Houses, schools and small public buildings with a few steps inside need a way up for people who stay in their wheelchairs. We want an inclined wheelchair platform lift, fixed to one straight flight, that leaves the stairs usable for everybody else when it is parked. The floors and treads are sound concrete. Many walls are plaster on light block and can take only a light fixing. The lift stands indoors in the dry. A rider, or a helper on the stairs, must be able to work it, and it must stop when it touches anything in its way.

We are a medium-sized lift builder with sheet, tube, machining, welding, paint and assembly shops. Outside firms supply castings, forgings, mouldings, pressings, gears, springs, electronics and drives.

| Target | Value |
|---|---|
| Rated load | 225 kg |
| Speed | 100 mm/s |
| Slopes served | 25 to 40 degrees |
| First site | 31 degrees, 1.12 m between landings |
| Clear platform width | 700 mm |
| Reach from the wall, parked | at most 650 mm |
| Reach from the wall, in use | at most 1,250 mm |
| Mass at the first site, with all that is fixed to the stairs | at most 180 kg |
| Pull on the rider's handhold | 500 N |
| Rider leaning on the downhill guard | 300 N |
| Runaway protection acts | at 0.3 m/s or below |
| One-way rides after the mains fails | at least 10 |
| Rescue by hand to a landing | at most 10 minutes |
| Volume | 300 a year |
| Cost ex works | at most €5,000 |
| Tooling, in all | at most €30,000 |

---

**What the load does**

The rider's 225 kg stands about 590 mm in front of the track. That is 225 × 9.81 × 0.59 = 1.30 kN m of tilting, and it shapes the design more than the climb does. I allow 115 kg for everything that travels. On the steepest flight the climb then asks 340 × 9.81 × sin 40° = 2.14 kN; at the first site it asks 1.72 kN.

**Two rails on posts**

One rail 150 mm deep would take the tilt as a pair of 8.7 kN roller forces. Two rails 535 mm apart bring this down to 2.4 kN, or about 2.9 kN with the carriage's own weight, so plain 40 × 30 × 3 mm tube will do.

Wall brackets would put that pull into plaster. I stand the rails on three posts instead, one on the floor and two on treads, and only the top post has a light wall anchor. Its pull must still be worked out for light block. If the bottom post, 80 × 40 × 3 mm, took everything alone, it would see about 1.95 kN m. At its bolt hole 8.6 cm³ of section modulus is left, which gives about 230 MPa in S355. Its foot reaches forward under the carriage, since this post has no wall tie.

**A platform that folds**

Open, the platform reaches 1,158 mm from the wall, so a fixed one could not meet the parked limit. Mine folds up by 80 degrees against the carriage. The underpan is then the outermost part, 429 mm in front of the rail plane, which lies 205 mm from the wall: 634 mm in all.

The fold angle sets the platform's width. At 85 degrees the kerb would have to stop just under the nose of the carriage's head, and this would leave only 637 mm clear between sill and kerb. Raising the head would raise its handle too, which is already about 890 mm above the deck. At 80 degrees the kerb comes up in front of the head instead. Its top edge stands 929 mm above the floor, about 30 mm clear of the handle, and the platform is 701 mm wide. The price is parked reach, of which 16 mm is left.

The ramps are limited in the same way. A slope of 1 in 6 needs a ramp of about 335 mm, and when folded it would run into the rails. Mine are 218 mm long and lie at about 1 in 3.8. That can tip a wheelchair backwards, so each needs a second leaf of about 117 mm, folding back on the first. Its drive is still to be chosen, and the ramp's own gearmotor checked with the leaf on it.

**Carrying the rider past the fold drive**

Rider and platform put about 1,070 N m on the hinge. An actuator strong enough for that would be large and would carry people on its screw. Instead, two hinge arms bear with their heels on M12 stop screws, 45 mm from the axis, at 12 kN each.

The actuator lifts only the empty platform, about 105 N m near the open end. There its 3,000 N work on a 31 mm lever and give 93 N m; a 1,000 N gas spring adds 31, which makes 124. The ramps' second leaves, about 1.1 kg each, will add some 9 N m to the load, and their drives a little more, so the actuator must be checked again once these are chosen.

**Climbing on a rack**

A rope winch needs a machine at the top landing and a rope set to length on each site. A rack under the upper rail lets the whole drive travel and be tested in the works, and its teeth face down, away from dirt.

The pinion has module 4 and 20 teeth. At 24 rpm it gives 100 mm/s. The rated 2.5 kN is 100 N m at its 40 mm radius, and the reducer is good for 130. This is 250 W of lifting; a self-locking 100:1 worm wastes about half, hence a 500 W motor. A spring-applied brake sits on the motor's tail.

Ten 44 mm rollers, each on two 6002 bearings, guide the carriage. The two behind the upper rail share its 2.9 kN. Both roller carriers swivel in slots from 20 to 45 degrees, so one chassis serves every flight, with only the winding hole and the rollers' key holes cut to the slope.

**If the drive lets go**

A broken shaft or worm must not matter, so the overspeed gear has its own 24-tooth wheel on the rack. Above about 0.25 m/s its follower stays in a notch and stops a disc. The wheel then slips between friction linings at 155 N m, or 3.2 kN on the rack. With 340 kg on 31 degrees this slows the carriage at about 0.44 g, where a rigid catch would jolt the rider.

**Ramps and guard**

Each ramp with its mat weighs about 2.1 kg and needs under 2 N m. Its 3.5 N m gearmotor pulls 117 N through a 30 mm crank, which is 5.4 N m at the ramp's 46 mm lever. With the ramp up, the crank lies past dead centre, so a wheel cannot push it down.

The barrier arm is 28 × 2.5 mm steel tube and weighs 7.6 N m about its axis, against a 20 N m gearmotor. A rider's 300 N at its far end, 780 mm out, bends the tube to 199 MPa. A sprung bolt locks the arm up, level and down. Down, it hangs 6 degrees off plumb, flush with the sill; at 10 degrees it would take 54 mm of the width from a wheelchair coming aboard.

**Feeling for obstacles**

The raised ramps yield inward against springs. The underpan, and a tray under the carriage, hang on sprung studs with 12 mm of stroke. All of them force switches open in a stop circuit that works without the microcontroller.

**Making 300 a year within the budget**

Laser-cut and folded plate, sawn tube and turned bar need next to no tooling, so they make up nearly all the structure. A 6 mm chassis web over the full height would weigh 25 kg. A 2 mm web weighs 8, and welded doublers where the carriers bolt on add under 10.

An injection mould for a head cover over half a metre wide would take most of the tooling money. Head, end caps and underpan are therefore vacuum-formed ABS, with leaning walls and rounded corners. Flat covers are aluminium sheet. Only the pinion and the governor wheel are hobbed and case-hardened.

**Power and wiring**

Reducer, motors, actuator, gas spring, switches and batteries are bought. A ride draws 26 A for 22 s, or 0.16 Ah. Two 12 V, 9 Ah batteries travel with the carriage, charged from 24 V AC through a trailing cable, so no mains reaches the lift. The platform's leads cross the fold axis in a loop beside the cranks.

**Assembly, service and rescue**

Weldments are painted or plated first. Rollers go on the carriers, the carriers on the chassis, then drive, overspeed gear, the arm's shaft and lock, electrics, head and front cover, platform, floor and side covers, and last the arm. On site the track is bolted together and anchored, the tested carriage is wound on from the top end, and the upper stops follow.

The front cover comes off for the batteries and controls. Behind the uphill cap are a hand crank for the motor's tail and a knob that lifts the brake. A turn moves the carriage 2.5 mm.

**Check against the brief**

- Load and speed: the drive meets both by calculation, 2.14 kN needed against 2.5 kN rated at 100 mm/s; the loaded structure is to be tested.
- Slopes and first site: met, 20 to 45 degrees; 2,180 mm of travel rises 1.12 m.
- Clear width: 701 mm as drawn against 700. Folding tolerances can use up that millimetre, so the kerb must move out by as much.
- Reach: met, 634 mm of 650 parked and 1,158 mm of 1,250 in use.
- Mass: not shown. The estimate of 163 kg, 115 that travel and 48 of track, leaves 17 kg under the limit for the ramp leaves, the new governor, the sensitive edges and the lip's doublers, all still to be weighed.
- Handhold: missed by a first sum. A 500 N pull at one end puts about 24 N m into a 2 mm chassis lip. Over the handle plate's 76 mm this is 474 MPa, above S355's 355, so the lip needs doublers there, carried round into the chassis side, before the test.
- Guard: the tube holds, at 199 MPa against 355; the chassis side behind it is to be tested.
- Runaway: missed in free fall; otherwise to be tested, estimated at 0.25 m/s at the first site and a little more on flatter flights. The notches are 100 mm of travel apart, so a carriage in free fall is moving faster when it is caught, at up to √(0.25² + 2 × 9.81 × sin 40° × 0.1) = 1.15 m/s on the steepest flight. A centrifugal governor, geared up from the same wheel, must replace the follower, with its gearing chosen to act by 0.3 m/s at 40 degrees too, and a drop test to show it.
- Ten rides: 1.6 Ah of 9; to be tested at this current.
- Rescue: to be tested. Mid-flight is 434 turns from a landing, about 7 minutes at one turn a second.
- Stopping on contact: missed in places. The head, the end caps, the side covers and the barrier arm have no sensors, and the carriers' rollers pass the posts at 16 mm with nothing to sense a hand there. These parts and the carriers' ends need sensitive edges in the stop circuit, deep enough for a stopping distance still to be measured. Underpan and tray open their switches after 2 mm of their 12 mm stroke, and the other 10 must cover it too.
- Controls: the rider has a hold-to-run selector and a stop button about 950 mm above the deck. Helpers get a radio station on the wall at each landing, bought with the receiver and not drawn; working the lift from the stairs is to be tried.
- Indoor use: met with painted, plated and blackened steel.
- Volume: suits these processes.
- Cost and tooling: not costed. Plate work, vacuum forming and bought drives help, but both need quotes before release.

Two more weak spots remain. Even at 1 in 6 the ramps are steep, so many riders will need a helper, and the buyer has still to say whether that will do. The loaded platform's outer edge sinks by an estimated 31 mm at the bottom landing, so the heel screws are set 1.3 degrees nose up, which lifts the edge by 18 mm, and the lift may still stop up to 5 mm high. The sag must be measured under load, and the chassis stiffened to suit.

I haven't yet put the ramp leaves, the new governor, the sensitive edges, the lip's doublers and the kerb's shift into the model that follows, and all five hold up its release.

design.py (build123d, millimetres) builds the pieces and their assembly, and ends with product, the parts list, where each made piece names the folder of its shop programs. Its other words: bodies: what moves as one, the first standing still; joins: how the copies of a body hold; joints: a tree, each at 0 in the pose drawn; stops: copies that meet at the end of a range; loops: pins that close a linkage; couples: gears, screws, belts and cables; followers: pushed along until they touch; springs: their two ends; cables: drawn only; order: each copy with the way it comes from, and how far; show: about six seconds of the product at work; stands: false if it is held, hung or bolted down; mounted: what a wall, door or bench holds; bends: pressed aside as the other moves; yearly: how many are made in a year; spec: the ratings, loads, sizes and flows of such a product; drives: what moves each axis; tools: tool points with their payload; unit: two parts of one bought reducer or screw. Part 1 of 5:

FILE: design.py
"""Inclined wheelchair platform lift, parked at the bottom landing with its platform folded and its arm up.

X runs uphill, Y toward the wall, Z up. In a carrier's frame X runs along the rail and Z stands square on it.
In the platform's frame Y runs outward from the fold axis and Z is up when the platform is open.
"""

import functools
import math

from build123d import *


# Track
SLOPE = 31
UPPER_Z, LOWER_Z = 810, 275  # rail centres at the carriage's middle
RAIL_W, RAIL_H, RAIL_WALL = 40, 30, 3
TRAVEL, OVERRUN = 2180, 25  # seven risers, and the run from a landing to its buffer
CARRIER_HALF, BUFFER_L = 130, 30
RAIL_END = CARRIER_HALF + OVERRUN + BUFFER_L
RAIL_L = TRAVEL + 2 * RAIL_END
POST_W, POST_D, POST_WALL, POST_Y = 30, 60, 3, 115
POSTS = [(40, 0, 820), (910, 160, 1220), (1790, 660, 1240)]  # x, height of its tread, length
POST_SOCKET, POST_LAP = (40, 70, 4), 70  # the stouter tube in which a post stands; it ends one lap above the lower lug
BOTTOM_POST, LUG_PAD_W, LUG_PAD_H = (40, 80, 3), 28, 60
POST_FACE = POST_Y - POST_SOCKET[1] / 2
TUBE_Y = POST_FACE + POST_SOCKET[2] + POST_D / 2  # a post lies against its socket's front wall
TIE_Z, TIE_D, WALL_Y = 1770, 22, 205  # the top post is anchored to the wall through a spacer
FOOT_W, FOOT_TOE, FOOT_HEEL, FOOT_T, FOOT_BEVEL = 70, 88, 77, 20, 5  # toe and heel from the post's axis
ANCHORS, ANCHOR_HOLE, SUNK_M12 = [(0, 57), (0, -65)], 13.5, 26.9  # for countersunk bonded anchors M12; the heel's takes 7.5 kN
BASE_W, BASE_TOE, BASE_HEEL, BASE_T = 150, 180, 72, 10  # the bottom post has no wall tie, so its foot reaches out under the carriage
BASE_ANCHORS, GUSSET_T, GUSSET_H = [(-55, 48), (55, 48), (0, -155)], 4, 80  # bonded studs M12; the pair beside the post takes 2.4 kN each
FEET_T = [BASE_T, FOOT_T, FOOT_T]
LUG_T, LUG_H, LUG_DROP = 20, 52, 41
SADDLE_W, SADDLE_T, SADDLE_L, SADDLE_X, SADDLE_Y = 20, 8, 120, 25, 10
PLUG_T, PLUG_SUNK, SPIGOT_T, STOP_T, BUFFER_Z, BUFFER_STUD = 12, 8, 5, 12, 65, 10
CAM_T, CAM_W, CAM_FLAT, CAM_RISE, CAM_SLOPE = 6, 17, 80, 14, 30
SLEEVE_D, SLEEVE_WALL = 20, 3.5  # a sleeve yields at 64 kN, and its bolt is tightened to 38
SLEEVE_LS = [BOTTOM_POST[1], *2 * [POST_SOCKET[2] + POST_D], BOTTOM_POST[1], *2 * [POST_SOCKET[1]]]  # at each lug, the upper rail's first
INLET_Z = 70  # supply gland above the middle post's foot

# Rack and pinion
MODULE, PINION_TEETH, GOVERNOR_TEETH, RACK_TEETH, BACKLASH = 4, 20, 24, 201, 0.6
PITCH = math.pi * MODULE
RACK_W, RACK_H, RACK_Y, RACK_LEAD = 15, 15, -5.5, 15  # lead: teeth below the pinion at the bottom landing, so that the rack fills the gear guard's notch
PITCH_DROP = RAIL_H / 2 + RACK_H - MODULE
PINION_DROP = PITCH_DROP + MODULE * PINION_TEETH / 2
GEAR_BACK, PINION_W, PINION_HUB, PINION_HUB_R, KEYWAY, KEY_REACH = 3, 18, 4, 15.5, 8.05, 15.8

# Carriers and rollers
BACK = 84  # rail plane to the chassis
CARRIER_T, CARRIER_R, CARRIER_TOP, CARRIER_REACH = 8, 10, 80, 62
ROLLER_D, ROLLER_W, ROLLER_SPAN, PIN_L = 44, 20, 100, 60
PIN_FOOT, PIN_RELIEF, PIN_SCREW = (40, 28), 0.5, 12  # a pin stands on a ring, which 34 kN of its screw's 45 keep shut under 240 N m
ECCENTRIC = 1  # turning a pin about its screw sets its roller on the rail
UPPER_ROLLERS = [(-ROLLER_SPAN, "top"), (ROLLER_SPAN, "top"), (-ROLLER_SPAN, "back"), (ROLLER_SPAN, "back"), (0, "front")]
LOWER_ROLLERS = [(-ROLLER_SPAN, "front"), (ROLLER_SPAN, "front"), (0, "back"), (0, "top"), (0, "under")]
UPPER_BOLTS = [(-38, 118), (38, 118), (-48, -92), (48, -92)]  # from the pinion's axis
LOWER_BOLTS = [(110, 20), (90, -46), (-110, 38), (-110, -38)]  # the uphill pair lies low, and stays beside the gas spring on the steepest flight
SLOPES = (20, 45)  # what the slots allow
# The landing switch trips 30 mm before the landing and starts the stopping ramp; the final limit trips 16 mm past it
LIMIT_AT, FINAL_AT, LIMIT_Y = 128, 82, 14
LIMIT_HOLES, LIMIT_H, LIMIT_LEVER, LIMIT_ROLLER, LIMIT_ROLLER_Z, LIMIT_SWING = [(-17, -10), (-17, 10)], 30, 27, 18, 39, 55  # EN 50047
CAM_Y = LIMIT_Y - LIMIT_LEVER * math.cos(math.radians(LIMIT_SWING)) - LIMIT_ROLLER / 2
FINGER_GAP, FINGER_SCREWS = 3, [(4 - BACK, 40), (32, CARRIER_TOP - CARRIER_T / 2)]  # the guards at the carriers' ends
LOWER_FINGER_SCREWS = [*FINGER_SCREWS, (4 - BACK, -20)]

# Travel drive: worm reducer size 63, motor shaft 14 x 30 to IEC 71, keys DIN 6885
RATIO, WORM_OFF, WORM_DEPTH, REDUCER_BOSS, REDUCER_PCD, REDUCER_NECK, REDUCER_L = 100, 63, 57, 110, 95, 88, 103
MOTOR_D, MOTOR_L, MOTOR_SCREWS, BRAKE_L, BRAKE_PCD, BRAKE_LEVER = 90, 160, 74, 36.3, 72, 80
SHAFT_D, SHAFT_FRONT, BEARING_Y, WASHER_T = 25, 186, -31, 6
SHAFT_KEYS = [(50, 50), (SHAFT_FRONT + GEAR_BACK - 5.2, 30)]  # keyseats: place along the shaft, length; the pinion's runs out at the end
HOUSING_FLANGE, HOUSING_R, WHEEL_R = 6, 31, 50
CARRIER_LOW, LOWER_WEB, GUARD_T, CASE_T = -179, -62, 2, 1.5
# The gear guard is a closed case, which comes within 4 mm of rail and rack all round; its back slopes under the rail's lugs
GUARD_ENDS, GUARD_LID, GUARD_SCREWS, GUARD_TABS = (-184, CARRIER_HALF), -RAIL_H / 2 - FINGER_GAP, [(x, 4.5 - BACK) for x in (-35, 0, 35)], [(x, -7) for x in (-50, 50)]
GUARD_BACK = [(GEAR_BACK + 1.5, GUARD_LID - 1), (GEAR_BACK + 1.5, -28), (29, -47.5), (29, CARRIER_LOW)]
GUARD_NOTCH_X, GUARD_NOTCH_W, GUARD_NOTCH_DEPTH = -104, 48, 10  # where the floor swings over the rivet nuts of a battery strap and of the fuse

# Rescue, behind the uphill cap: the crank plugs into the motor's tail, one knob lifts the brake and one frees the fold actuator, each only while it is pulled
WINDING_AT, WINDING_SEAT, WINDING_L, WINDING_D, WINDING_PIN = 200, 14, 38, 28, 4
WINDING_NOSE_D, WINDING_NOSE_L = 18, 18  # passes the head beam on the steepest flight
WINDER_D, WINDER_SHANK, WINDER_THROW, WINDER_GRIP, WINDER_R, WINDER_TIP = 10, 230, 70, 70, 20, 12  # its throw turns outside the head at every slope
WINDER_AT, CLIP_H, CLIPS_AT = (-178, 990), 11, (22, 70)  # stowed, it hangs down into the side column
KNOBS_AT, KNOB_STROKE, HATCH_BOSSES, HATCH_PRESSER = [(-176, 1015), (-104, 950)], 10, [(-172, 1052), (-104, 890)], (-108, 1055)  # all beside the winding hole, wherever the slope puts it

# Overspeed gear: from 0.25 m/s on its follower no longer drops out of a notch in time, and stops the catch disc
GOVERNOR_X, GOVERNOR_DROP = -8.5 * PITCH, PITCH_DROP + MODULE * GOVERNOR_TEETH / 2
WHEEL_W, CATCH_BORE, TRACK_DEPTH, STAR_R, TRACK_R, NOTCH_R, NOTCH_W, NOTCH_SPAN = 17, 23, 6, 16, 28.5, 34, 16, (-27, 20)
CATCH_R, CATCH_T, CLUTCH_HUB, CLUTCH_FLATS, CLUTCH_D, LINING_T, PRESSURE_T, CLUTCH_NUT = 46, 11, 35, 31, 70, 2, 4, 8
CLUTCH_THREAD, DISC_SPRING = 11, (3, 4.1)  # the spring's thickness, and its height at 8 kN; 5.1 when free
CATCH_FACE, CATCH_END = WHEEL_W + LINING_T + CATCH_T, -LINING_T - PRESSURE_T - DISC_SPRING[1] - CLUTCH_NUT
GRIP_Y, GRIP_T, GRIP_TAIL, GRIP_SWING = GEAR_BACK - CATCH_FACE - 1.8, 10, 44, 10
LINK_PIVOT, LINK_L, LINK_T, LINK_TAIL, LINK_SWING, LINK_WASHER, FOLLOWER_D, FOLLOWER_L = (-44, 12), 36, 8, 17, 29, 1.6, 8, 26
AXLE_R, AXLE_STEP, AXLE_CLIP, STAY_T, STAY_LUG, STAY_END, JACK_Y = 18, -50, GEAR_BACK - CATCH_END + 1.6, 20, 33, 49, -55
LEAF_T, LEAF_W, LEAF_PRELOAD, LEAF_ROOT, LEAF_SCREWS, SPACER_T, BRACKET_T, BRACKET_Y = 0.6, 20, 0.6, -75, [(-5, -70), (5, -70)], 3, 3, -40

# Body
SEAM, HALF, FOOT_Z = 268, 355, 97  # half widths of the white middle and over the grey ends
SHEET, SHEET_R, FRONT, LIP, CHASSIS_TOP = 2, 3, 194, 30, 1075
INSIDE, WEB = SEAM - SHEET, BACK + SHEET
FLANGE_HOLES, FLANGE_HOLE = [(-140, z) for z in (420, 560, 630, 700)], 54  # lighten the side flanges where they bend least
DOUBLER_T, GUIDE_T, FLOOR_T, FLOOR_SCREWS = 6, 5, 2, [(x, 113) for x in (-170, 0, 170)]
BEAM_Y, BEAM_Z, BEAM = -120, 495, (50, 30, 2)
HEAD_BEAM_AT, HEAD_BEAM = (-110, 1023), (40, 30, 1.5)
RIVET_NUTS = {4: (6, 9, 9), 5: (7, 10, 10)}  # by thread: hole, countersunk head, length as set
SKIRT_Z, CREASE_Z, HEAD_TOP, NOSE, BARREL_R, SHELL = 845, 903, 1135, 238, 130, 2.5
RECESS_HALF, PANEL_Z, PANEL_DEPTH, PANEL_TILT, PANEL_T = 166, 1024, 216, 15, 1
CONTROLS = [(x, 5) for x in (-141, -47, 47, 141)]  # key, stop button, lamp, selector
PAD_X, PAD_DEPTH, PAD_Z, PAD_TILT = 232, 128, 1135, 15
BEACON_R, BEACON_BASE, BEACON_H = 32, 18, 58
CONTROL_DEPTH, STOP_TRAVEL = 45, 5
HANDLE_Z, HANDLE_HALF, HANDLE_D, KNUCKLE_D, KNUCKLE_L, HANDLE_SOCKET, HANDLE_BOLT, HANDLE_RISE = 962, 241, 32, 42, 68, 24, 218, 18
HANDLE_WALL, HANDLE_PIN, HANDLE_PIN_AT = 2.5, 5, 12  # a spring pin through each end piece keeps the bar from turning
LIP_X, HANDLE_SEAT, HANDLE_PLATE_T, HANDLE_SCREWS = 251, NOSE + 0.3, 5, (-29, 29)
FRONT_T, FRONT_SCREWS, SKIRT_SCREW = 1.5, (250, 530, 810), 860
SIDE_T, SIDE_SCREWS, WINDOW_Z = 1.2, (130, 440, 820), 220
CAP_BOSSES = [(-135, 1050), (-174, 865)]

# Fold axis
HINGE_Y, HINGE_Z, FOLD = -155, 150, 80  # folded, the kerb stands in front of the head and clear of its handle
CHEEK_T, CHEEK_GAP, CHEEK_TOP, HINGE_ARM_T, HEEL, HEEL_SCREW_Y, STOP_BAR = 8, 20, 230, 15, 40, -110, 25
HINGE_SHIM = 1.7  # picked for each side, from 0 to 4, to take up the two weldments' widths
HINGE_ARM_X = SEAM + CHEEK_T + HINGE_SHIM + 1.3
CRANK_X, CRANK_T, CRANK_R, CRANK_ANGLE, CRANK_SLOT = 28, 8, 46, 133, 19
ANCHOR_Z, TAB_T, GAS_X = 455, 5, 41
ACTUATOR_FORK, GAS_FORK = 6.2, 14  # the slot in the actuator's rear eye, which has 1.2 of play on its tab, and the gap between the gas spring's two tabs
ACTUATOR_IN, GAS_OUT, STROKE = 270, 338, 100  # from eye to eye

# Platform
DECK_Z, DECK_T, DECK_HALF, DECK_REAR, DECK_OUT, KERB = -80, 3, 394, 84, 792, 75
DECK_KNEE, DECK_SLOPE = 335, 12  # the deck's ends slope down to the ramps
FRAME_TOP, FRAME, REAR_BEAM_Y = DECK_Z - DECK_T, 40, 150
FRAME_MID, ARM_X = FRAME_TOP - FRAME / 2, HINGE_ARM_X - FRAME / 2
FRAME_WALL, JOIST, JOIST_WALL, DECK_SCREWS, MAT_T = 2, 20, 1.5, (200, 430, 660), 1
SILL_TOP, SILL_T, SILL_HALF, SILL_REAR, SILL_FRONT, SILL_LIP, SILL_NOTCH, SILL_SCREW_Y = -41, 1.5, 392, 46, 88, 14, 66, 78
PAN_L, PAN_W, PAN_H, PAN_Y, PAN_RIM, PAN_WALL, PAN_LIFT = 856, 750, 27, 423, -113, 2.6, 12
BAND_OUT, BAND_IN, BAND_DEPTH, BAND_SLOPE = (678, 648), (532, 492), 2, 20
STUD_X, STUD_YS = 315, (PAN_Y - 294, PAN_Y + 294)
STUDS = [(s * STUD_X, y) for s in (-1, 1) for y in STUD_YS]
BAND_Z = PAN_RIM - PAN_H + BAND_DEPTH
STUD_D, STUD_SPIGOT, STUD_HEAD, STUD_HEAD_R, STUD_PROUD, STUD_PLATE_T, STUD_PLATE_W = 12, 9, 3, 9, 0.1, 3, 20
STUD_SEAT = FRAME_TOP - PAN_LIFT - STUD_HEAD
STUD_L = STUD_SEAT - BAND_Z
CUP_R, CUP_BORE, CUP_FLOOR, CUP_H, CUP_RISE, CUP_SLOPE = 12.5, 16, 2, 19.6, 3, 35  # the cam on each stud, which forces its switch open after 2 mm
PAN_NOTCH, PAN_NOTCH_Z = 36, -106  # where the hinge arms pass its rear wall
PAN_SPRING, PAN_SPRING_FREE = (0.9, 15, STUD_L - STUD_PLATE_T - CUP_FLOOR - PAN_WALL), 50  # wire, outside, fitted length

# Foot tray: the carriage's sensitive underside, on the same studs, cams and springs as the pan
TRAY_T, TRAY_BACK, TRAY_NOTCHES, TRAY_X, TRAY_YS = 2.5, -76.5, (-159, -112), 205, (-168, -115)
TRAY_Z, TRAY_STUDS = FOOT_Z - PAN_LIFT - PAN_WALL, [(s * TRAY_X, y) for s in (-1, 1) for y in TRAY_YS]

# Ramps: raised, each is a sensitive edge that yields inward against its link's spring; lowered, it floats on the floor
# Without power, a ramp is let down by pulling the release pin that joins its link to its lever
RAMP_X, RAMP_Z, RAMP_L, RAMP_T, RAMP_UP, RAMP_YIELD, RAMP_SWING = 406, -102, 218, 4, 64, 12, 84
RAMP_LUGS, RAMP_LUG_T, RAMP_SHAFT, RAMP_PIN = (DECK_REAR, 433, 782), 6, 14, 6
RAMP_W = RAMP_LUGS[2] - RAMP_LUGS[0] - RAMP_LUG_T - 2.4
RAMP_Y = RAMP_LUGS[1] + RAMP_LUG_T / 2
RAMP_PINS, LEVER_Y, LEVER_T, LEVER_R, LEVER_ANGLE, NOSE_R, NOSE_ANGLE = (-280, -220, 220, 280), 71.5, 10, 46, 122, 21, 203
NOSE_SPAN, NOSE_NOTCH, NOSE_LAG = (-20, 36, 92), (1.2, 3.2), 2.2  # the edge switch's cam, and the half floor and depth of the notch in which its free roller lies
RAMP_MOTOR, THROW, THROW_ANGLE, THROW_SWING, THROW_HUB, THROW_T, JOURNAL_D, JOURNAL_L = (160, -103.2), 30, 193, 168, 10, 11.5, 15, 8.5
MOUNT_T, PACKER_T, CRANK_BUSH, CRANK_STOP, CRANK_STOP_R, CRANK_SENSE = 4, 6, 17, 4, 18, 190
GEARBOX_SCREWS = [(x, y) for x in (-31, 9) for y in (-14, 14)]
EDGE_TUBE, EDGE_AT = (30, 20, 1.5), 44  # its middle lies so far down the deck's slope
EYE_R, EYE_D, EYE_L, EYE_WASHER = 8, 8, 10, 2
TIE_BAR_T, TIE_BAR_W, BLOCK_ENDS, BLOCK_WAY, FLOAT = 5, 12, (-8, 13), 14, 8.5
LINK_SPRING, LINK_SPRING_FREE = (1, 9, 32), 43  # wire, outside, fitted length
LINK_Y, LINK_WAY = LEVER_Y - EYE_L / 2, (-89, -59)  # the link's plane, and the centres of its slot in the hinge arm
CRANK_LEAD, MOUNT_LEAD, ARM_LEAD, LUG_LEAD = (68, -66), (48, -103), (52, -58), (308, -108)  # holes for the leads
MOUNT_LEAD_D, LUG_LEAD_D = 14, 8  # each takes a grommet

# Barrier arm
AXIS_Y, AXIS_Z, ARM_D, ARM_WALL = -148, 962, 28, 2.5
ARM_ROOT, ARM_OUT, ARM_TIP, ARM_RISE, ELBOW_R, BOW_R, ARM_SWING = -349, -457, -90, 780, 60, 285, 174  # down, it hangs flush with the sill
HUB_X, HUB_L, HUB_D, WING_X = -357, 33, 40, -381
HUB_NECK, DOG_X, DOG_SLOT = 24, -341, (8.2, 13)
ARM_PLATE_T, ARM_GAP, ARM_BUSH, DISC_R, DISC_T, LOCK_PIN, BLOCK_Z, BLOCK_W, BLOCK_H = 10, 42, 28, 51, 10, 12, 62, 40, 20
STRIKER_D, STRIKER_L, STRIKER_R, STRIKER_ANGLE = 8, 24, 40, 72  # works the arm's switch, and meets a stop pin at each end
STRIKER_STOP = 2 * math.degrees(math.asin((STRIKER_D + 0.02) / 2 / STRIKER_R))  # striker and stop pin touch where the bolt faces its notch
LOCK_NOTCHES, NOTCH_DEPTH, NOTCH_FLARE = [(0, 11.5), (90, 10.5), (ARM_SWING, 11.5)], 9.5, 2  # the arm's angle, and the notch's width
DISC_X = -SEAM - ARM_PLATE_T - ARM_GAP / 2
ARM_SCREWS, ARM_CASE, ARM_MOTOR, ARM_KEY_X, LOCK_STROKE = [(0, 35), (-30, 17), (-24, -25)], 38, (25, 0, 29.5), -246, 10

# Electrics
BATTERY, BATTERY_X, STRAP_Z, STRAP_T, STRAP_PITCH = (151, 65, 94), 140, 580, 1.5, 178
BATTERY_Z = BEAM_Z + BEAM[1] / 2
BOARD, BOARD_AT, BOARD_HOLES, STANDOFF = (176, 110, 2.4), (-179, 712), [(x, y) for x in (-83, 83) for y in (-50, 50)], 10
SOCKETS = [(x, y) for y in (42, -42) for x in range(-70, 71, 20)]
CHARGER_AT, CHARGER_PITCH, MOUNTING_LUG = (200, 705), 116, 2
CONTROLLER_AT, CONTROLLER_PITCH = (160, 438), 132
RECEIVER_AT, RECEIVER_PITCH = (-70, 945), 76
CONTACTORS_AT, CONTACTOR_PITCH, FUSE_AT, FUSE_PITCH = [(-118, 438), (-194, 438)], 56, (0, 555), 56
BATTERY_TABS, TERMINAL_H, PLUG_H = [(x, -20) for x in (-62, 62)], 5, 20
CHARGER = (100, 64, 38, CHARGER_PITCH, [(x, y) for x in (-40, 40) for y in (-14, 14)])  # length, width, height, lugs, terminals
CONTROLLER = (116, 70, 40, CONTROLLER_PITCH, [(x, -22) for x in (-44, -22, 0, 22, 44)])
CONTACTOR = (42, 50, 50, CONTACTOR_PITCH, [(x, y) for x in (-11, 11) for y in (-14, 14)])
FUSE = (42, 20, 18, FUSE_PITCH, [(-13, 0), (13, 0)])
RECEIVER = (60, 40, 22, RECEIVER_PITCH, [(-20, -10)])
MAIN_AT, MAIN_PEG, MAIN_BUSH = (-205, 365), 18, 10  # the main switch's handle stands behind the web, within reach from the downhill end
MAIN_SWITCH = (44, 44, 40, MAIN_PEG, [(-12, 0), (12, 0)])  # length, width, height, peg, terminals
GLAND_AT, GROMMETS_AT, LOCK_LEAD_Z = (205, 165), [(-180, 848), (-62, 400)], 770
SWITCH_T, SWITCH_HOLES, SWITCH_PLATE_T = 10.3, [(-11.1, 5.15), (11.1, -5.15)], 3  # V3 pattern
SWITCH_HINGE, SWITCH_TILT, SWITCH_PRESS, SWITCH_SWING = (-11.5, 8.2), 10.1, 7, 10  # it trips at 4 degrees; pressed, the roller is 1.3 mm past that and 1.3 short of its end
SWITCH_ROLLER, SWITCH_REACH, SWITCH_FREE = 13.3, 15.6, 18.5  # where its roller stands, and how far it reaches when pressed and when free
SWITCH_SET, STRIP_W, STRIP_T = 2.5, 7, 3  # a switch that is welded apart from its cam is set this far either way, in slots and on a nut strip

UPWARD = (Align.CENTER, Align.CENTER, Align.MIN)
DOWNWARD = (Align.CENTER, Align.CENTER, Align.MAX)
COARSE = {3: 0.5, 4: 0.7, 5: 0.8, 6: 1, 8: 1.25, 10: 1.5, 12: 1.75, 16: 2}
X, Y, Z = Vector(1, 0, 0), Vector(0, 1, 0), Vector(0, 0, 1)


def polar(r, angle, about=(0, 0)):
    return (about[0] + r * math.cos(math.radians(angle)), about[1] + r * math.sin(math.radians(angle)))


def bearing_of(point, about=(0, 0)):
    return math.degrees(math.atan2(point[1] - about[1], point[0] - about[0]))


def seat(at, z, x=None):
    """A place with its origin at a point and its Z along a direction."""
    return Location(Plane(at, x_dir=x, z_dir=z))


def facing(x, depth, z):
    """A place that looks toward the stair, at a depth in front of the rail plane."""
    return seat((x, -depth, z), -Y, X)


def across(x, y=0, z=0):
    """A place for a plate that stands square to X."""
    return seat((x, y, z), X, Y)


def outline(*corners):
    """A polygon; a third number rounds that corner, or chamfers it if it is negative."""
    with BuildSketch() as sketch:
        Polygon(*[c[:2] for c in corners], align=None)
        for x, y, size in (c for c in corners if len(c) > 2):
            corner = sketch.vertices().sort_by_distance((x, y, 0))[0]
            fillet(corner, size) if size > 0 else chamfer(corner, -size)
    return sketch.sketch


def both_sides(*corners):
    """The corners of an outline's right half, and their mirror images."""
    return [*corners, *((-x, *rest) for x, *rest in corners[::-1])]


def turned(*corners):
    """Half the section of a round piece, as radius and height."""
    return Plane.XZ * outline(*corners)


def folded(points, t, r):
    """The section of a bent sheet whose one face follows the points and whose metal lies to their left."""
    ways = [(Vector(b) - Vector(a)).normalized() for a, b in zip(points, points[1:])]
    near, far = [], []
    for point, a, b in zip(points, [ways[0], *ways], [*ways, ways[-1]]):
        turn, inner = a.cross(b).Z, Vector(point) + Z.cross(a + b) * (t / (1 + a.dot(b)))
        radii = [(), ()] if abs(turn) < 1e-9 else [(r + t,), (r,)] if turn > 0 else [(r,), (r + t,)]
        near.append((*point, *radii[0]))
        far.append((inner.X, inner.Y, *radii[1]))
    return outline(*near, *far[::-1])


def box_section(w, h, wall):
    with BuildSketch() as sketch:
        RectangleRounded(w, h, 2 * wall)
        RectangleRounded(w - 2 * wall, h - 2 * wall, wall, mode=Mode.SUBTRACT)
    return sketch.sketch


def hexagon(flats):
    with BuildSketch() as sketch:
        RegularPolygon(flats / 2, 6, major_radius=False)
    return sketch.sketch


def holes(points, d):
    """Round holes in the sketch at hand."""
    with Locations(*points):
        Circle(d / 2, mode=Mode.SUBTRACT)


def drill(places, d, depth, head=0):
    """Holes down from the places, with a 90 degree countersink if a head is given."""
    with Locations(*places):
        Cylinder(d / 2, depth, align=DOWNWARD, mode=Mode.SUBTRACT)
        if head:
            Cone(d / 2, head / 2, (head - d) / 2, align=DOWNWARD, mode=Mode.SUBTRACT)


def tap(places, d, depth):
    """Blind tapped holes, with their core hole three pitches deeper."""
    drill(places, d, depth)
    drill(places, round(d - COARSE[d] + 0.01, 1), depth + 3 * COARSE[d])


def nut_holes(places, d, wall):
    """Countersunk holes for rivet nuts."""
    hole, head, _ = RIVET_NUTS[d]
    drill(places, hole, wall, head)


def keyway(place, length, width, depth):
    """A keyseat with round ends, sunk from a place on a shaft."""
    with BuildSketch(Plane(place)) as slot:
        SlotOverall(length, width)
    extrude(slot.sketch, -depth, mode=Mode.SUBTRACT)


def swivel_slots(bolts, about):
    """Arc slots in which a carrier's bolts swing to the stair's slope."""
    with BuildSketch() as slots:
        for bolt in bolts:
            SlotArc(Edge.make_circle(math.hypot(*bolt), Plane((*about, 0)), *(bearing_of(bolt) + s for s in SLOPES)), 13.5)
    return slots.sketch


def switch_at(contact, way):
    """Where a microswitch lies on a plate, if its pressed roller meets a point and looks along an angle."""
    return Pos(*contact) * Rot(0, 0, way - 90) * Pos(-SWITCH_ROLLER, -SWITCH_REACH)


def switch_holes(place):
    return [tuple((place * Pos(*p)).position)[:2] for p in SWITCH_HOLES]


def switch_slots(place):
    """Slots in the sketch at hand, in which a microswitch is set toward its cam."""
    with Locations(*switch_holes(place)):
        SlotCenterToCenter(2 * SWITCH_SET, 3.4, rotation=bearing_of(tuple(Plane(place).y_dir)), mode=Mode.SUBTRACT)


def gear_outline(teeth):
    """Involute teeth of 20 degrees, the first on +X."""
    pitch, pressure = MODULE * teeth / 2, math.radians(20)
    base, tip, root = pitch * math.cos(pressure), pitch + MODULE, pitch - 1.25 * MODULE
    involute = lambda a: math.tan(a) - a
    half = lambda r: math.degrees((PITCH - BACKLASH) / 4 / pitch + involute(pressure) - involute(math.acos(min(base / r, 1))))
    radii = [base + (tip - base) * k / 6 for k in range(7)]
    with BuildSketch() as sketch:
        with BuildLine():
            for a in (360 * k / teeth for k in range(teeth)):
                for side in (-1, 1):
                    Spline(*[polar(r, a + side * half(r)) for r in radii])
                    Line(polar(root, a + side * half(base)), polar(base, a + side * half(base)))
                CenterArc((0, 0), tip, a - half(tip), 2 * half(tip))
                CenterArc((0, 0), root, a + half(base), 360 / teeth - 2 * half(base))
        make_face()
        fillet([v for v in sketch.vertices() if Vector(v).length < root + 0.01], 1.9)
    return sketch.sketch


# Frames, and places that follow from the sizes
UPPER = Pos(0, 0, UPPER_Z) * Rot(0, -SLOPE, 0) * Pos(-PINION_DROP * math.tan(math.radians(SLOPE)), 0, 0)
LOWER = Pos(0, 0, LOWER_Z) * Rot(0, -SLOPE, 0)
PINION_Z = UPPER_Z - PINION_DROP / math.cos(math.radians(SLOPE))
PLATFORM = Pos(0, HINGE_Y, HINGE_Z) * Rot(-FOLD, 0, 0) * Rot(0, 0, 180)
CRANK_PIN = polar(CRANK_R, CRANK_ANGLE)
PANEL = facing(0, PANEL_DEPTH, PANEL_Z) * Rot(PANEL_TILT, 0, 0)
PADS = [Pos(side * PAD_X, -PAD_DEPTH, PAD_Z) * Rot(PAD_TILT, 0, 0) for side in (-1, 1)]
HEAD = facing(0, 0, 0)
REDUCER_SCREWS = [polar(REDUCER_PCD / 2, a) for a in range(45, 360, 90)]
MOTOR_SEAT = seat((REDUCER_NECK, WORM_OFF, WORM_DEPTH), X, Z)
MOTOR_CORNERS = [(x * MOTOR_SCREWS / 2, y * MOTOR_SCREWS / 2) for x in (-1, 1) for y in (-1, 1)]
BRAKE_SCREWS = [polar(BRAKE_PCD / 2, a) for a in (90, 210, 330)]
FOLLOWER_R = STAR_R + FOLLOWER_D / 2
LINK_ANGLE = bearing_of((0, 0), LINK_PIVOT) + math.degrees(math.acos((LINK_L**2 + math.hypot(*LINK_PIVOT) ** 2 - FOLLOWER_R**2) / (2 * LINK_L * math.hypot(*LINK_PIVOT))))
STAR_CORNERS = [bearing_of(polar(LINK_L, LINK_ANGLE, LINK_PIVOT)) - 180 / GOVERNOR_TEETH + a for a in (60, 180, 300)]  # the follower lies on a flat
STAR_SCREWS = [polar(20, a) for a in STAR_CORNERS]
PINION_FROM_AXLE = (-GOVERNOR_X, GOVERNOR_DROP - PINION_DROP)
LEAF_Z = LEAF_PRELOAD - GRIP_TAIL - LEAF_T
BRACKET_Z = LEAF_Z - SPACER_T
GOVERNOR_SWITCH = seat((0.6, BRACKET_Y + SWITCH_T, -GRIP_TAIL - SWITCH_FREE - 0.3), -Y, X)
THROW_PIN, LEVER_PIN = polar(THROW, THROW_ANGLE, RAMP_MOTOR), polar(LEVER_R, LEVER_ANGLE, (RAMP_X, RAMP_Z))
ROD_L = math.dist(THROW_PIN, LEVER_PIN)
FLANK = math.degrees(math.acos((THROW_HUB - EYE_R) / THROW))
FLANK_OFF = THROW_HUB - (THROW_HUB - EYE_R) * CRANK_STOP_R / THROW + CRANK_STOP / 2 + 0.01
CRANK_STOPS = [polar(FLANK_OFF, a + s * FLANK, polar(CRANK_STOP_R, a)) for a, s in ((THROW_ANGLE, 1), (THROW_ANGLE - THROW_SWING, -1))]
CRANK_SWITCH = switch_at(polar(EYE_R, CRANK_SENSE, THROW_PIN), CRANK_SENSE - 180)
EDGE_SWITCH = switch_at(polar(NOSE_R, NOSE_ANGLE, (RAMP_X, RAMP_Z)), NOSE_ANGLE - 180)
STUD_SWITCH = switch_at((-CUP_R, PAN_WALL + CUP_H), 0)  # from a stud's foot
PAN_SWITCH = Pos(-STUD_X, BAND_Z) * STUD_SWITCH
ARM_SWITCH = switch_at(polar(STRIKER_R + STRIKER_D / 2, STRIKER_ANGLE + 90), STRIKER_ANGLE - 90)
ARM_STOPS = [polar(STRIKER_R, STRIKER_ANGLE + a) for a in (-STRIKER_STOP, ARM_SWING + STRIKER_STOP)]
FOLD_SWITCHES = [  # as y and z, in front of the crank pin's head: folded, open
    switch_at((HINGE_Y + y - 8, HINGE_Z + z), 0) * turn
    for (y, z), turn in ((polar(CRANK_R, 180 - CRANK_ANGLE - FOLD), Pos()), (polar(CRANK_R, 180 - CRANK_ANGLE), Pos(2 * SWITCH_ROLLER, 0) * Rot(0, 180, 0)))
]
THRESHOLD = Pos(DECK_KNEE, FRAME_TOP) * Rot(0, 0, -DECK_SLOPE)  # along the underside of the deck's sloping end
EDGE_FACE = [tuple((THRESHOLD * Pos(EDGE_AT - EDGE_TUBE[0] / 2, -d)).position)[:2] for d in (3, EDGE_TUBE[1] - 3)]  # the edge tube's inner flat
MOTOR = UPPER * facing(0, BACK, -PINION_DROP) * MOTOR_SEAT
WINDING_HOLE = (MOTOR.position.Y, MOTOR.position.Z + (SEAM - MOTOR.position.X) * math.tan(math.radians(SLOPE)))


def pin_seat(x, side):
    """Where a roller pin stands on its carrier."""
    if side in ("top", "under"):
        return seat((x, CARRIER_T - BACK, (RAIL_H + ROLLER_D) / (2 if side == "top" else -2)), Y, X)
    return seat((x, (RAIL_W + ROLLER_D) / (2 if side == "back" else -2), CARRIER_TOP - CARRIER_T), -Z, X)


def limit_seats(at):
    """The two limit switches on a carrier's flange, the downhill one first."""
    return [seat((end * at, -end * LIMIT_Y, CARRIER_TOP), Z, end * X) for end in (-1, 1)]


def key_holes(rail, rollers):
    """Where a key reaches the screws of the roller pins that stand on a carrier's web, as x and z."""
    return [tuple((rail * pin_seat(*r) * Pos(ECCENTRIC, 0)).position)[::2] for r in rollers if r[1] in ("top", "under")]


def lug_height(x, rail_z):
    return rail_z + x * math.tan(math.radians(SLOPE)) - LUG_DROP / math.cos(math.radians(SLOPE))


def pair(at, pitch, upright=False):
    return [(at[0], at[1] + s * pitch / 2) if upright else (at[0] + s * pitch / 2, at[1]) for s in (-1, 1)]


WEB_SCREWS = [*pair(CONTROLLER_AT, CONTROLLER_PITCH), *(p for at in CONTACTORS_AT for p in pair(at, CONTACTOR_PITCH)), *pair(FUSE_AT, FUSE_PITCH, True), *pair(RECEIVER_AT, RECEIVER_PITCH)]
STRAP_SCREWS = [p for side in (-1, 1) for p in pair((side * BATTERY_X, STRAP_Z), STRAP_PITCH)]
STANDOFFS_AT = [(BOARD_AT[0] + y, BOARD_AT[1] + x) for x, y in BOARD_HOLES]
PLATE_SCREWS = pair(CHARGER_AT, CHARGER_PITCH, True)
BACK_SCREWS = [(s * LIP_X, z) for s in (-1, 1) for z in SIDE_SCREWS]
UPPER_KEYS, LOWER_KEYS, KEY_HOLE = key_holes(UPPER, UPPER_ROLLERS), key_holes(LOWER, LOWER_ROLLERS), 12  # cut to the stair's slope, like the winding hole
WEB_HOLES = [([(0, PINION_Z)], REDUCER_BOSS + 0.4), ([(0, LOWER_Z)], 16.3), (GROMMETS_AT, 20), ([GLAND_AT], 12.3), ([MAIN_AT], 22.3), ([polar(MAIN_PEG, 90, MAIN_AT)], 3.2), (FLOOR_SCREWS, 5.5), (STANDOFFS_AT + PLATE_SCREWS, 6), (UPPER_KEYS + LOWER_KEYS, KEY_HOLE)]
LIP_NUTS = [facing(s * LIP_X, FRONT, z) for s in (-1, 1) for z in (*FRONT_SCREWS, SKIRT_SCREW, *(HANDLE_Z + h for h in HANDLE_SCREWS))]
BACK_NUTS = [seat((x, -BACK, z), Y) for x, z in BACK_SCREWS]
WEB_NUTS = [facing(x, WEB, z) for x, z in STRAP_SCREWS + WEB_SCREWS]
FLOOR_NUTS = [seat((x, -WEB, z), Y) for x, z in FLOOR_SCREWS]
HATCH_NUTS = [across(SEAM, *p) for p in HATCH_BOSSES]
CLIP_NUTS = [across(SEAM, WINDER_AT[0], WINDER_AT[1] - z) for z in CLIPS_AT]
HATCH_ROLLER = (HATCH_PRESSER[0] + 5, HATCH_PRESSER[1])
PAN_NOTCHES = [seat((s * (HINGE_ARM_X + HINGE_ARM_T / 2), PAN_W / 2, PAN_RIM - PAN_NOTCH_Z), Y) for s in (-1, 1)]
SILL_SCREWS = [s * x for s in (-1, 1) for x in (CRANK_X, HINGE_ARM_X + HINGE_ARM_T / 2)]


# ---------------------------------------------------------------- Track


def make_rail():
    with BuildPart() as rail:
        extrude(box_section(RAIL_W, RAIL_H, RAIL_WALL), RAIL_L)
    return rail.part


def make_rack():
    gap = [(s * ((PITCH + BACKLASH) / 4 + z * math.tan(math.radians(20))), RACK_H - MODULE + z) for s, z in ((-1, MODULE), (-1, -1.25 * MODULE), (1, -1.25 * MODULE), (1, MODULE))]
    teeth, length = [(k * PITCH + x, z) for k in range(RACK_TEETH + 1) for x, z in gap][2:-2], RACK_TEETH * PITCH
    with BuildPart() as rack:
        with BuildSketch(Plane.XZ):
            Polygon((0, 0), (length, 0), (length, gap[1][1]), *teeth[::-1], (0, gap[1][1]), align=None)
        extrude(amount=RACK_W / 2, both=True)
    return rack.part


def make_rail_saddle():  # welded along both edges before the rack goes on, 4 mm clear of the gear guard
    with BuildPart() as saddle:
        Box(SADDLE_W, SADDLE_T, SADDLE_L)
    return saddle.part


def make_rail_lug():
    top, root, ledge = LUG_H / 2 - LUG_DROP, SADDLE_Y + SADDLE_W, -RAIL_H / 2 - SADDLE_T
    with BuildPart() as lug:
        extrude(outline((root, top), (POST_FACE, top), (POST_FACE, top - LUG_H), (64, top - LUG_H, 8), (SADDLE_Y + 4, ledge - 5), (SADDLE_Y + 4, ledge), (root, ledge)), LUG_T, dir=Z)
        tap([seat((POST_FACE, -LUG_DROP, LUG_T / 2), X)], 12, 27)
    return lug.part


def rail_filler(t, hole):
    with BuildPart() as filler:
        with BuildSketch():
            RectangleRounded(RAIL_W - 2 * RAIL_WALL - 0.2, RAIL_H - 2 * RAIL_WALL - 0.2, RAIL_WALL)
            holes([(0, 0)], hole)
        extrude(amount=t)
    return filler.part


def make_rail_plug():
    return rail_filler(PLUG_T, 12)


def make_stop_spigot():  # enters the rail's mouth, and clocks the end stop with its cam; welded inside its hole
    return rail_filler(SPIGOT_T, 17)


def make_end_stop():
    half, top = RAIL_W / 2, CARRIER_TOP + LIMIT_ROLLER_Z + CAM_T
    with BuildPart() as stop:
        with BuildSketch():
            add(outline((-half, 1 - RAIL_H / 2, 6), (half, 1 - RAIL_H / 2, 6), (half, RAIL_H / 2), (13, BUFFER_Z + 8, 10), (CAM_Y + 2, top, 3), (CAM_Y - CAM_W - 2, top, 3), (-15, BUFFER_Z, 20), (-half, RAIL_H / 2)))
            holes([(0, 0)], 13.5)
            holes([(0, BUFFER_Z)], 8)
        extrude(amount=STOP_T)
    return stop.part


def make_limit_cam():  # the switch's lever still trips with the cam 8 mm off its place either way
    tip = CAM_FLAT + CAM_RISE / math.tan(math.radians(CAM_SLOPE))
    with BuildPart() as cam:
        extrude(outline((0, 0), (0, -CAM_W), (tip, -CAM_W, 1), (tip, -CAM_RISE), (CAM_FLAT, 0)), CAM_T)
    return cam.part


def post_holes(k):
    """The heights of a post's upper and lower lug above its foot."""
    x, tread, _ = POSTS[k]
    return [lug_height(x, z) - tread - FEET_T[k] for z in (UPPER_Z, LOWER_Z)]


def post(k, section, start, end, inlet=False):
    with BuildPart() as tube:
        extrude(Plane.XY.offset(start) * box_section(*section), end - start)
        drill([seat((0, section[1] / 2, z), Y) for z in post_holes(k) if z < end], SLEEVE_D, section[1])
        if inlet:
            drill([seat((-section[0] / 2, 0, INLET_Z), -X)], 12, section[2])
    return tube.part


def upper_tube(k):
    return post(k, (POST_W, POST_D, POST_WALL), round(post_holes(k)[1] - POST_LAP), POSTS[k][2])


def make_bottom_post():
    return post(0, BOTTOM_POST, 0, POSTS[0][2])


def make_middle_post():
    return upper_tube(1)


def make_top_post():
    with BuildPart() as tube:
        add(upper_tube(2))
        drill([seat((0, POST_D / 2, TIE_Z - POSTS[2][1] - FOOT_T), Y)], 11, POST_D)
    return tube.part


def make_middle_socket():
    return post(1, POST_SOCKET, 0, round(post_holes(1)[1] + POST_LAP), inlet=True)


def make_top_socket():
    return post(2, POST_SOCKET, 0, round(post_holes(2)[1] + POST_LAP))


def sleeve(length):
    """Takes a lug bolt's squeeze through a post; its welds are dressed flush."""
    return ring(SLEEVE_D - 2 * SLEEVE_WALL, SLEEVE_D, length)


def make_post_sleeve():
    return sleeve(SLEEVE_LS[1])


def make_socket_sleeve():
    return sleeve(SLEEVE_LS[-1])


def make_bottom_sleeve():
    return sleeve(SLEEVE_LS[0])


def make_post_pad():  # brings the upper lug's seat out to the socket's face
    with BuildPart() as pad:
        with BuildSketch():
            RectangleRounded(LUG_PAD_W, LUG_PAD_H, 3)
            holes([(0, 0)], SLEEVE_D + 0.2)
        extrude(amount=POST_SOCKET[2])
    return pad.part


def make_wall_spacer():
    return ring(12, TIE_D, WALL_Y - TUBE_Y - POST_D / 2)


def make_post_foot():
    half = FOOT_W / 2
    with BuildPart() as foot:
        extrude(outline(*both_sides((half, -FOOT_TOE, 12), (half, POST_SOCKET[1] / 2, 20), (20, FOOT_HEEL, 12))), FOOT_T, dir=Z)
        chamfer(foot.edges().group_by(Axis.Z)[-1], FOOT_BEVEL)
        drill([(*p, FOOT_T) for p in ANCHORS], ANCHOR_HOLE, FOOT_T, SUNK_M12)
        drill([(0, 0, FOOT_T)], 14, FOOT_T)  # the supply's way up into the post
    return foot.part


def make_bottom_foot():
    neck = BOTTOM_POST[0] / 2 + GUSSET_T + 6
    with BuildPart() as foot:
        with BuildSketch():
            add(outline(*both_sides((neck, -BASE_TOE, 12), (neck, -BOTTOM_POST[1] / 2, 30), (BASE_W / 2, 25, 20), (BASE_W / 2, BASE_HEEL, 12))))
            holes(BASE_ANCHORS, ANCHOR_HOLE)
        extrude(amount=BASE_T)
    return foot.part


def make_foot_gusset():  # lapped on the bottom post's side
    toe, front, back = 8 - BASE_TOE, -BOTTOM_POST[1] / 2, BOTTOM_POST[1] / 4
    with BuildPart() as gusset:
        extrude(outline((toe, 0), (back, 0), (back, GUSSET_H, 10), (front, GUSSET_H, 10), (toe, 8)), GUSSET_T, dir=Z)
    return gusset.part


# ---------------------------------------------------------------- Chassis


def make_chassis():
    top = HEAD_TOP - 6
    with BuildPart() as chassis:
        section = [(SEAM - LIP, -FRONT), (SEAM, -FRONT), (SEAM, -BACK), (-SEAM, -BACK), (-SEAM, -FRONT), (LIP - SEAM, -FRONT)]
        extrude(Plane.XY.offset(FOOT_Z) * folded(section, SHEET, SHEET_R), top - FOOT_Z)
        with BuildSketch(Plane.XZ):  # the web alone rises to close the head's back
            for s in (-1, 1):
                add(outline((s * (SEAM - 14), top), (s * (SEAM - 14), CHASSIS_TOP, 3), (s * SEAM, CHASSIS_TOP), (s * SEAM, top)))
        extrude(amount=WEB + SHEET_R, mode=Mode.SUBTRACT)
        with Locations((0, -WEB, CHASSIS_TOP)):
            Box(2 * SEAM, FRONT, top - CHASSIS_TOP, align=(Align.CENTER, Align.MAX, Align.MIN), mode=Mode.SUBTRACT)
        with BuildSketch(Plane.XZ.offset(BACK)):
            add(swivel_slots(UPPER_BOLTS, (0, PINION_Z)))
            add(swivel_slots(LOWER_BOLTS, (0, LOWER_Z)))
            for points, d in WEB_HOLES:
                with Locations(*points):
                    Circle(d / 2)
        extrude(amount=SHEET, mode=Mode.SUBTRACT)
        for s in (-1, 1):
            drill([seat((s * SEAM, HINGE_Y, HINGE_Z), s * X)], 17, SHEET)
            drill([seat((s * SEAM, *p), s * X) for p in FLANGE_HOLES], FLANGE_HOLE, SHEET)
        nut_holes(LIP_NUTS + BACK_NUTS + HATCH_NUTS, 5, SHEET)
        nut_holes(WEB_NUTS + CLIP_NUTS, 4, SHEET)
        for points, d in (([WINDING_HOLE], 38), (KNOBS_AT, 12.3), ([HATCH_ROLLER], 16)):
            drill([across(SEAM, *p) for p in points], d, SHEET)
        drill([seat((-SEAM, *p), -X) for p in CAP_BOSSES], 5.5, SHEET)
        drill([seat((-SEAM, AXIS_Y, AXIS_Z), -X)], 30, SHEET)
        drill([seat((-SEAM, AXIS_Y + y, AXIS_Z + z), -X) for y, z in ARM_SCREWS], 7, SHEET)
        drill([seat((-SEAM, AXIS_Y, LOCK_LEAD_Z), -X)], 20, SHEET)
    return chassis.part


def make_drive_plate():  # welded to the web all round, so that the two bend as one
    edge = INSIDE - SHEET_R
    with BuildPart() as plate:
        with BuildSketch():
            add(outline((-edge, 622, 5), (-100, 622), (-60, 608, 10), (60, 608, 10), (100, 630), (edge, 638, 5), (edge, 805, 5), (60, 888, 20), (-100, 888, 20), (-edge, 806, 5)))
            add(swivel_slots(UPPER_BOLTS, (0, PINION_Z)), mode=Mode.SUBTRACT)
            holes([(0, PINION_Z)], REDUCER_BOSS + 0.4)
            holes(GROMMETS_AT[:1], 32)
            holes(UPPER_KEYS, KEY_HOLE)
            for at, size in (((-195, 715), (90, 120)), (CHARGER_AT, (90, 80))):
                with Locations(at):
                    RectangleRounded(*size, 12, mode=Mode.SUBTRACT)
            holes([(s * LIP_X, SIDE_SCREWS[-1]) for s in (-1, 1)], 24)
            holes(STANDOFFS_AT, 3)
            holes(PLATE_SCREWS, 4)
        extrude(amount=DOUBLER_T)
    return plate.part

def make_guide_plate():  # spans the web from flange to flange, notched for the actuator; welded all round
    edge = INSIDE - SHEET_R
    with BuildPart() as plate:
        with BuildSketch():
            add(outline((-15, -45, 10), (15, -45, 10), (60, -60, 20), (edge, -20, 5), (edge, 60, 5), (130, 115, 20), (40, 125, 20), (-60, 102, 20), (-edge, 20, 5), (-edge, -60, 5), (-130, -115, 20), (-28, -125, 10)))
            add(swivel_slots(LOWER_BOLTS, (0, 0)), mode=Mode.SUBTRACT)
            holes([(0, 0)], 16.3)
            holes([(x, z - LOWER_Z) for x, z in LOWER_KEYS], KEY_HOLE)
        extrude(amount=GUIDE_T)
    return plate.part


def make_floor_plate():
    with BuildPart() as plate:
        extrude(Plane.YZ * folded([(SHEET + 0.5 - FRONT, FOOT_Z), (-WEB, FOOT_Z), (-WEB, FOOT_Z + 26)], FLOOR_T, FLOOR_T), INSIDE - SHEET_R - 0.5, both=True)
        with BuildSketch(Plane.XY.offset(FOOT_Z)):
            with Locations(*[(s * CRANK_X, -FRONT) for s in (-1, 1)]):
                SlotOverall(70, CRANK_SLOT, rotation=90)
            with Locations(*TRAY_STUDS):
                Circle(CUP_R + 1)
        extrude(amount=FLOOR_T, mode=Mode.SUBTRACT)
        nut_holes(FLOOR_NUTS, 5, FLOOR_T)
    return plate.part


def make_cross_beam():
    with BuildPart() as beam:
        extrude(box_section(*BEAM), 2 * INSIDE)
    return beam.part


def make_head_beam():  # keeps the flange from twisting when someone leans on the barrier arm
    with BuildPart() as beam:
        extrude(box_section(*HEAD_BEAM), 2 * INSIDE)
    return beam.part


def make_anchor_tab():
    rise = BEAM_Z - BEAM[1] / 2 - ANCHOR_Z
    with BuildPart() as tab:
        with BuildSketch():
            add(outline((-19, rise), (-11.5, 0), (11.5, 0), (19, rise)))
            Circle(11.5)
            holes([(0, 0)], 10.2)
        extrude(amount=TAB_T)
    return tab.part


def make_hinge_cheek():
    with BuildPart() as cheek:
        with BuildSketch():
            add(outline((-33, -48, 12), (30, -48, 12), (64, 30, 10), (64, CHEEK_TOP - HINGE_Z, 3), (-12, CHEEK_TOP - HINGE_Z, 3), (-33, 30, 10)))
            holes([(0, 0)], 16)
        extrude(amount=CHEEK_T)
    return cheek.part


def make_stop_bar():
    with BuildPart() as bar:
        with BuildSketch():
            Rectangle(CHEEK_GAP, STOP_BAR)
        extrude(amount=66)
        drill([seat((0, STOP_BAR / 2, 16), Y)], 12, STOP_BAR)
    return bar.part


def make_inner_arm_plate():  # reaches back over the head beam's end, and forward under the arm's switch
    top = BLOCK_Z + BLOCK_H / 2 + 4
    with BuildPart() as plate:
        with BuildSketch():
            add(outline((-26, -top, 8), (26, -top, 8), (56, 30, 20), (56, top, 4), (-26, top, 8), (-70, 42, 10), (-70, 8, 10)))
            holes([(0, 0)], ARM_BUSH)
            holes(ARM_SCREWS, 6)
            holes(ARM_STOPS, STRIKER_D - 0.03)
            holes(switch_holes(ARM_SWITCH), 3)
        extrude(amount=ARM_PLATE_T)
    return plate.part


def make_outer_arm_plate():
    with BuildPart() as plate:
        with BuildSketch():
            RectangleRounded(56, 2 * BLOCK_Z + BLOCK_H + 8, 8)
            holes([(0, 0)], ARM_BUSH)
        extrude(amount=ARM_PLATE_T)
    return plate.part


def make_lock_block():
    with BuildPart() as block:
        with BuildSketch():
            Rectangle(BLOCK_W, BLOCK_H)
        extrude(amount=ARM_GAP)
        drill([seat((0, BLOCK_H / 2, ARM_GAP / 2), Y)], 16, BLOCK_H)
    return block.part


def make_switch_plate():  # for the switch that the uphill cap holds in
    edge = SWITCH_REACH - SHEET
    with BuildPart() as plate:
        with BuildSketch():
            add(outline((-18, -edge, 3), (18, -edge, 3), (18, edge), (-18, edge)))
            switch_slots(Pos())
        extrude(amount=-SWITCH_PLATE_T)
    return plate.part


def make_fold_switch_plate():
    points = [p for place in FOLD_SWITCHES for p in switch_holes(place)]
    (front, rear), top = [f(y for y, _ in points) + d for f, d in ((min, -8), (max, 8))], max(z for _, z in points) + 6
    with BuildPart() as plate:
        with BuildSketch():
            add(outline((front, FOOT_Z + FLOOR_T), (rear, FOOT_Z + FLOOR_T), (rear, top, 3), (front, top, 3)))
            for place in FOLD_SWITCHES:
                switch_slots(place)
        extrude(amount=SWITCH_PLATE_T)
    return plate.part


def make_nut_strip():
    pitch = math.dist(*SWITCH_HOLES)
    with BuildPart() as strip:
        with BuildSketch():
            SlotCenterToCenter(pitch, STRIP_W)
            holes(pair((0, 0), pitch), 3)
        extrude(amount=STRIP_T)
    return strip.part


def make_foot_tray():  # notched where the hinge arms and the fold cranks swing
    low, front = FOOT_Z - PAN_LIFT - TRAY_T, 4 - FRONT
    with BuildPart() as tray:
        extrude(Plane.YZ * folded([(front, low), (TRAY_BACK, low), (TRAY_BACK, FOOT_Z - 1)], TRAY_T, TRAY_T), HALF - 5, both=True)
        fillet(tray.edges().filter_by(Axis.Z).group_by(Axis.Y)[0], 8)
        with BuildSketch(Plane.XY.offset(low)):
            for x, width, end in ((CRANK_X, CRANK_SLOT + 4, TRAY_NOTCHES[0]), (HINGE_ARM_X + HINGE_ARM_T / 2, HINGE_ARM_T + 10, TRAY_NOTCHES[1])):
                with Locations((-x, front), (x, front)):
                    RectangleRounded(width, 2 * (end - front), 5)
        extrude(amount=TRAY_T, mode=Mode.SUBTRACT)
        drill([(*p, low + TRAY_T) for p in TRAY_STUDS], STUD_SPIGOT + 0.5, TRAY_T)
    return tray.part


def make_tray_bridge():  # the tray's studs hang from it
    (front, rear), floor, top = (y + s * (CUP_R + 1.5) for y, s in zip(TRAY_YS, (-1, 1))), FOOT_Z + FLOOR_T, TRAY_Z + STUD_L - STUD_PLATE_T
    with BuildPart() as bridge:
        extrude(Plane.YZ * folded([(front, floor), (front, top), (rear, top), (rear, floor)], STUD_PLATE_T, STUD_PLATE_T), STUD_PLATE_W / 2, both=True)
        drill([(0, y, top + STUD_PLATE_T) for y in TRAY_YS], STUD_D + 0.5, STUD_PLATE_T)
    return bridge.part


def make_tray_switch_plate():
    floor, near, far = FOOT_Z + FLOOR_T - TRAY_Z, -CUP_R - 2.5, -CUP_R - 29
    with BuildPart() as plate:
        with BuildSketch():
            add(outline((far, floor), (near, floor), (near, STUD_L + 12, 3), (far, STUD_L + 12, 12)))
            switch_slots(STUD_SWITCH)
        extrude(amount=SWITCH_PLATE_T)
    return plate.part


def make_battery_strap():
    half, reach, top = BATTERY[0] / 2 + 0.2, STRAP_PITCH / 2 + 8, BATTERY_Z + BATTERY[2] + 0.2 - STRAP_Z
    with BuildPart() as strap:
        extrude(folded([(-reach, 0), (-half, 0), (-half, BATTERY[1]), (half, BATTERY[1]), (half, 0), (reach, 0)], STRAP_T, STRAP_T), 15, both=True)
        extrude(Plane.YZ * folded([(BATTERY[1] - 20, top), (BATTERY[1], top), (BATTERY[1], 0)], STRAP_T, STRAP_T), 20, both=True)  # a tab over the lid
        drill([seat((x, STRAP_T, 0), Y) for x, _ in pair((0, 0), STRAP_PITCH)], 4.5, STRAP_T)
    return strap.part


# ---------------------------------------------------------------- Carriers and travel drive


def carrier(web, window, rollers, switches_at, guard_screws, plain):
    """A bent plate that reaches over its rail; window: in its flange; plain: its other holes, as places and diameter."""
    with BuildPart() as plate:
        extrude(Plane.YZ * folded([(CARRIER_REACH, CARRIER_TOP), (-BACK, CARRIER_TOP), (-BACK, -200)], CARRIER_T, CARRIER_R), CARRIER_HALF, both=True)
        extrude(Plane.XZ * outline((-CARRIER_HALF, CARRIER_TOP), *web, (CARRIER_HALF, CARRIER_TOP)), BACK, both=True, mode=Mode.INTERSECT)
        fillet(plate.edges().filter_by(Axis.Z).group_by(Axis.Y)[-1], 20)
        drill([pin_seat(*r) * Pos(ECCENTRIC, 0, -CARRIER_T) * Rot(180, 0, 0) for r in rollers], PIN_SCREW + 1.5, CARRIER_T, SUNK_M12)
        drill([s * Pos(*p) for s in limit_seats(switches_at) for p in LIMIT_HOLES], 4, CARRIER_T)
        extrude(Plane.XY.offset(CARRIER_TOP) * window, CARRIER_T, dir=-Z, mode=Mode.SUBTRACT)
        tap([seat((s * CARRIER_HALF, *p), s * X) for s in (-1, 1) for p in guard_screws], 3, 10)
        for points, d in plain:
            drill([facing(x, BACK, z) for x, z in points], d, CARRIER_T)
    return plate.part


def make_upper_carrier():
    about = lambda points: [(x, z - PINION_DROP) for x, z in points]
    web = [(-CARRIER_HALF, -135, 15), (-62, CARRIER_LOW, 20), (66, CARRIER_LOW, 20), (CARRIER_HALF, 0, 30)]
    with BuildPart() as plate:
        add(carrier(web, outline((-64, 46, 10), (-56, -14, 10), (56, -14, 10), (64, 46, 10)), UPPER_ROLLERS, LIMIT_AT, FINGER_SCREWS, [(about([(0, 0)]), 60.3), (about(REDUCER_SCREWS), 9), (about(UPPER_BOLTS), 13), ([(GOVERNOR_X, -GOVERNOR_DROP)], 24.2)]))
        tap([seat((*p, CARRIER_LOW), -Z) for p in GUARD_SCREWS], 3, 10)
        drill([facing(x, BACK, z) for x, z in GUARD_TABS], 4, CARRIER_T)
    return plate.part


def finger_guard(skirt, screws):
    """Straddles a rail ahead of the rollers' nips, and is notched for the buffer; skirt: the corners of its lower edge up to the rail."""
    side, low, top = RAIL_W / 2 + FINGER_GAP, LUG_H / 2 - LUG_DROP + FINGER_GAP, CARRIER_TOP - 0.5
    with BuildPart() as guard:
        with BuildSketch():
            add(outline(*skirt, (skirt[-1][0], low), (60, low, 6), (60, 50, 10), (42, top, 4), (0.5 - BACK, top, 16)))
            RectangleRounded(2 * side, RAIL_H + 2 * FINGER_GAP, 2 * RAIL_WALL, mode=Mode.SUBTRACT)
            with Locations((0, CARRIER_TOP)):
                RectangleRounded(36, 2 * (CARRIER_TOP - BUFFER_Z + 18), 6, mode=Mode.SUBTRACT)
            holes(screws, 3.4)
        extrude(amount=GUARD_T)
    return guard.part


def make_finger_guard():  # comes down onto the gear guard's lid
    return finger_guard([(0.5 - BACK, GUARD_LID + 1, 4), (-RAIL_W / 2 - 1, GUARD_LID + 1, 1)], FINGER_SCREWS)


def make_lower_finger_guard():  # wraps under the rail, ahead of the roller there
    return finger_guard([(0.5 - BACK, LOWER_WEB, 4), (SADDLE_Y - 4, LOWER_WEB, 20)], LOWER_FINGER_SCREWS)


def make_gear_guard():  # back and floor of the case
    left, right = GUARD_ENDS
    with BuildPart() as guard:
        extrude(Plane.YZ.offset(left - 2 * CASE_T) * folded([*GUARD_BACK, (0.5 - BACK, CARRIER_LOW)], CASE_T, CASE_T), right - left + 4 * CASE_T, dir=X)
        with BuildSketch(Plane.XY.offset(CARRIER_LOW)):
            with Locations((GUARD_NOTCH_X, -BACK)):
                RectangleRounded(GUARD_NOTCH_W, 2 * GUARD_NOTCH_DEPTH, 3)
        extrude(amount=-CASE_T, mode=Mode.SUBTRACT)
        drill([(*p, CARRIER_LOW) for p in GUARD_SCREWS], 3.4, CASE_T)
    return guard.part
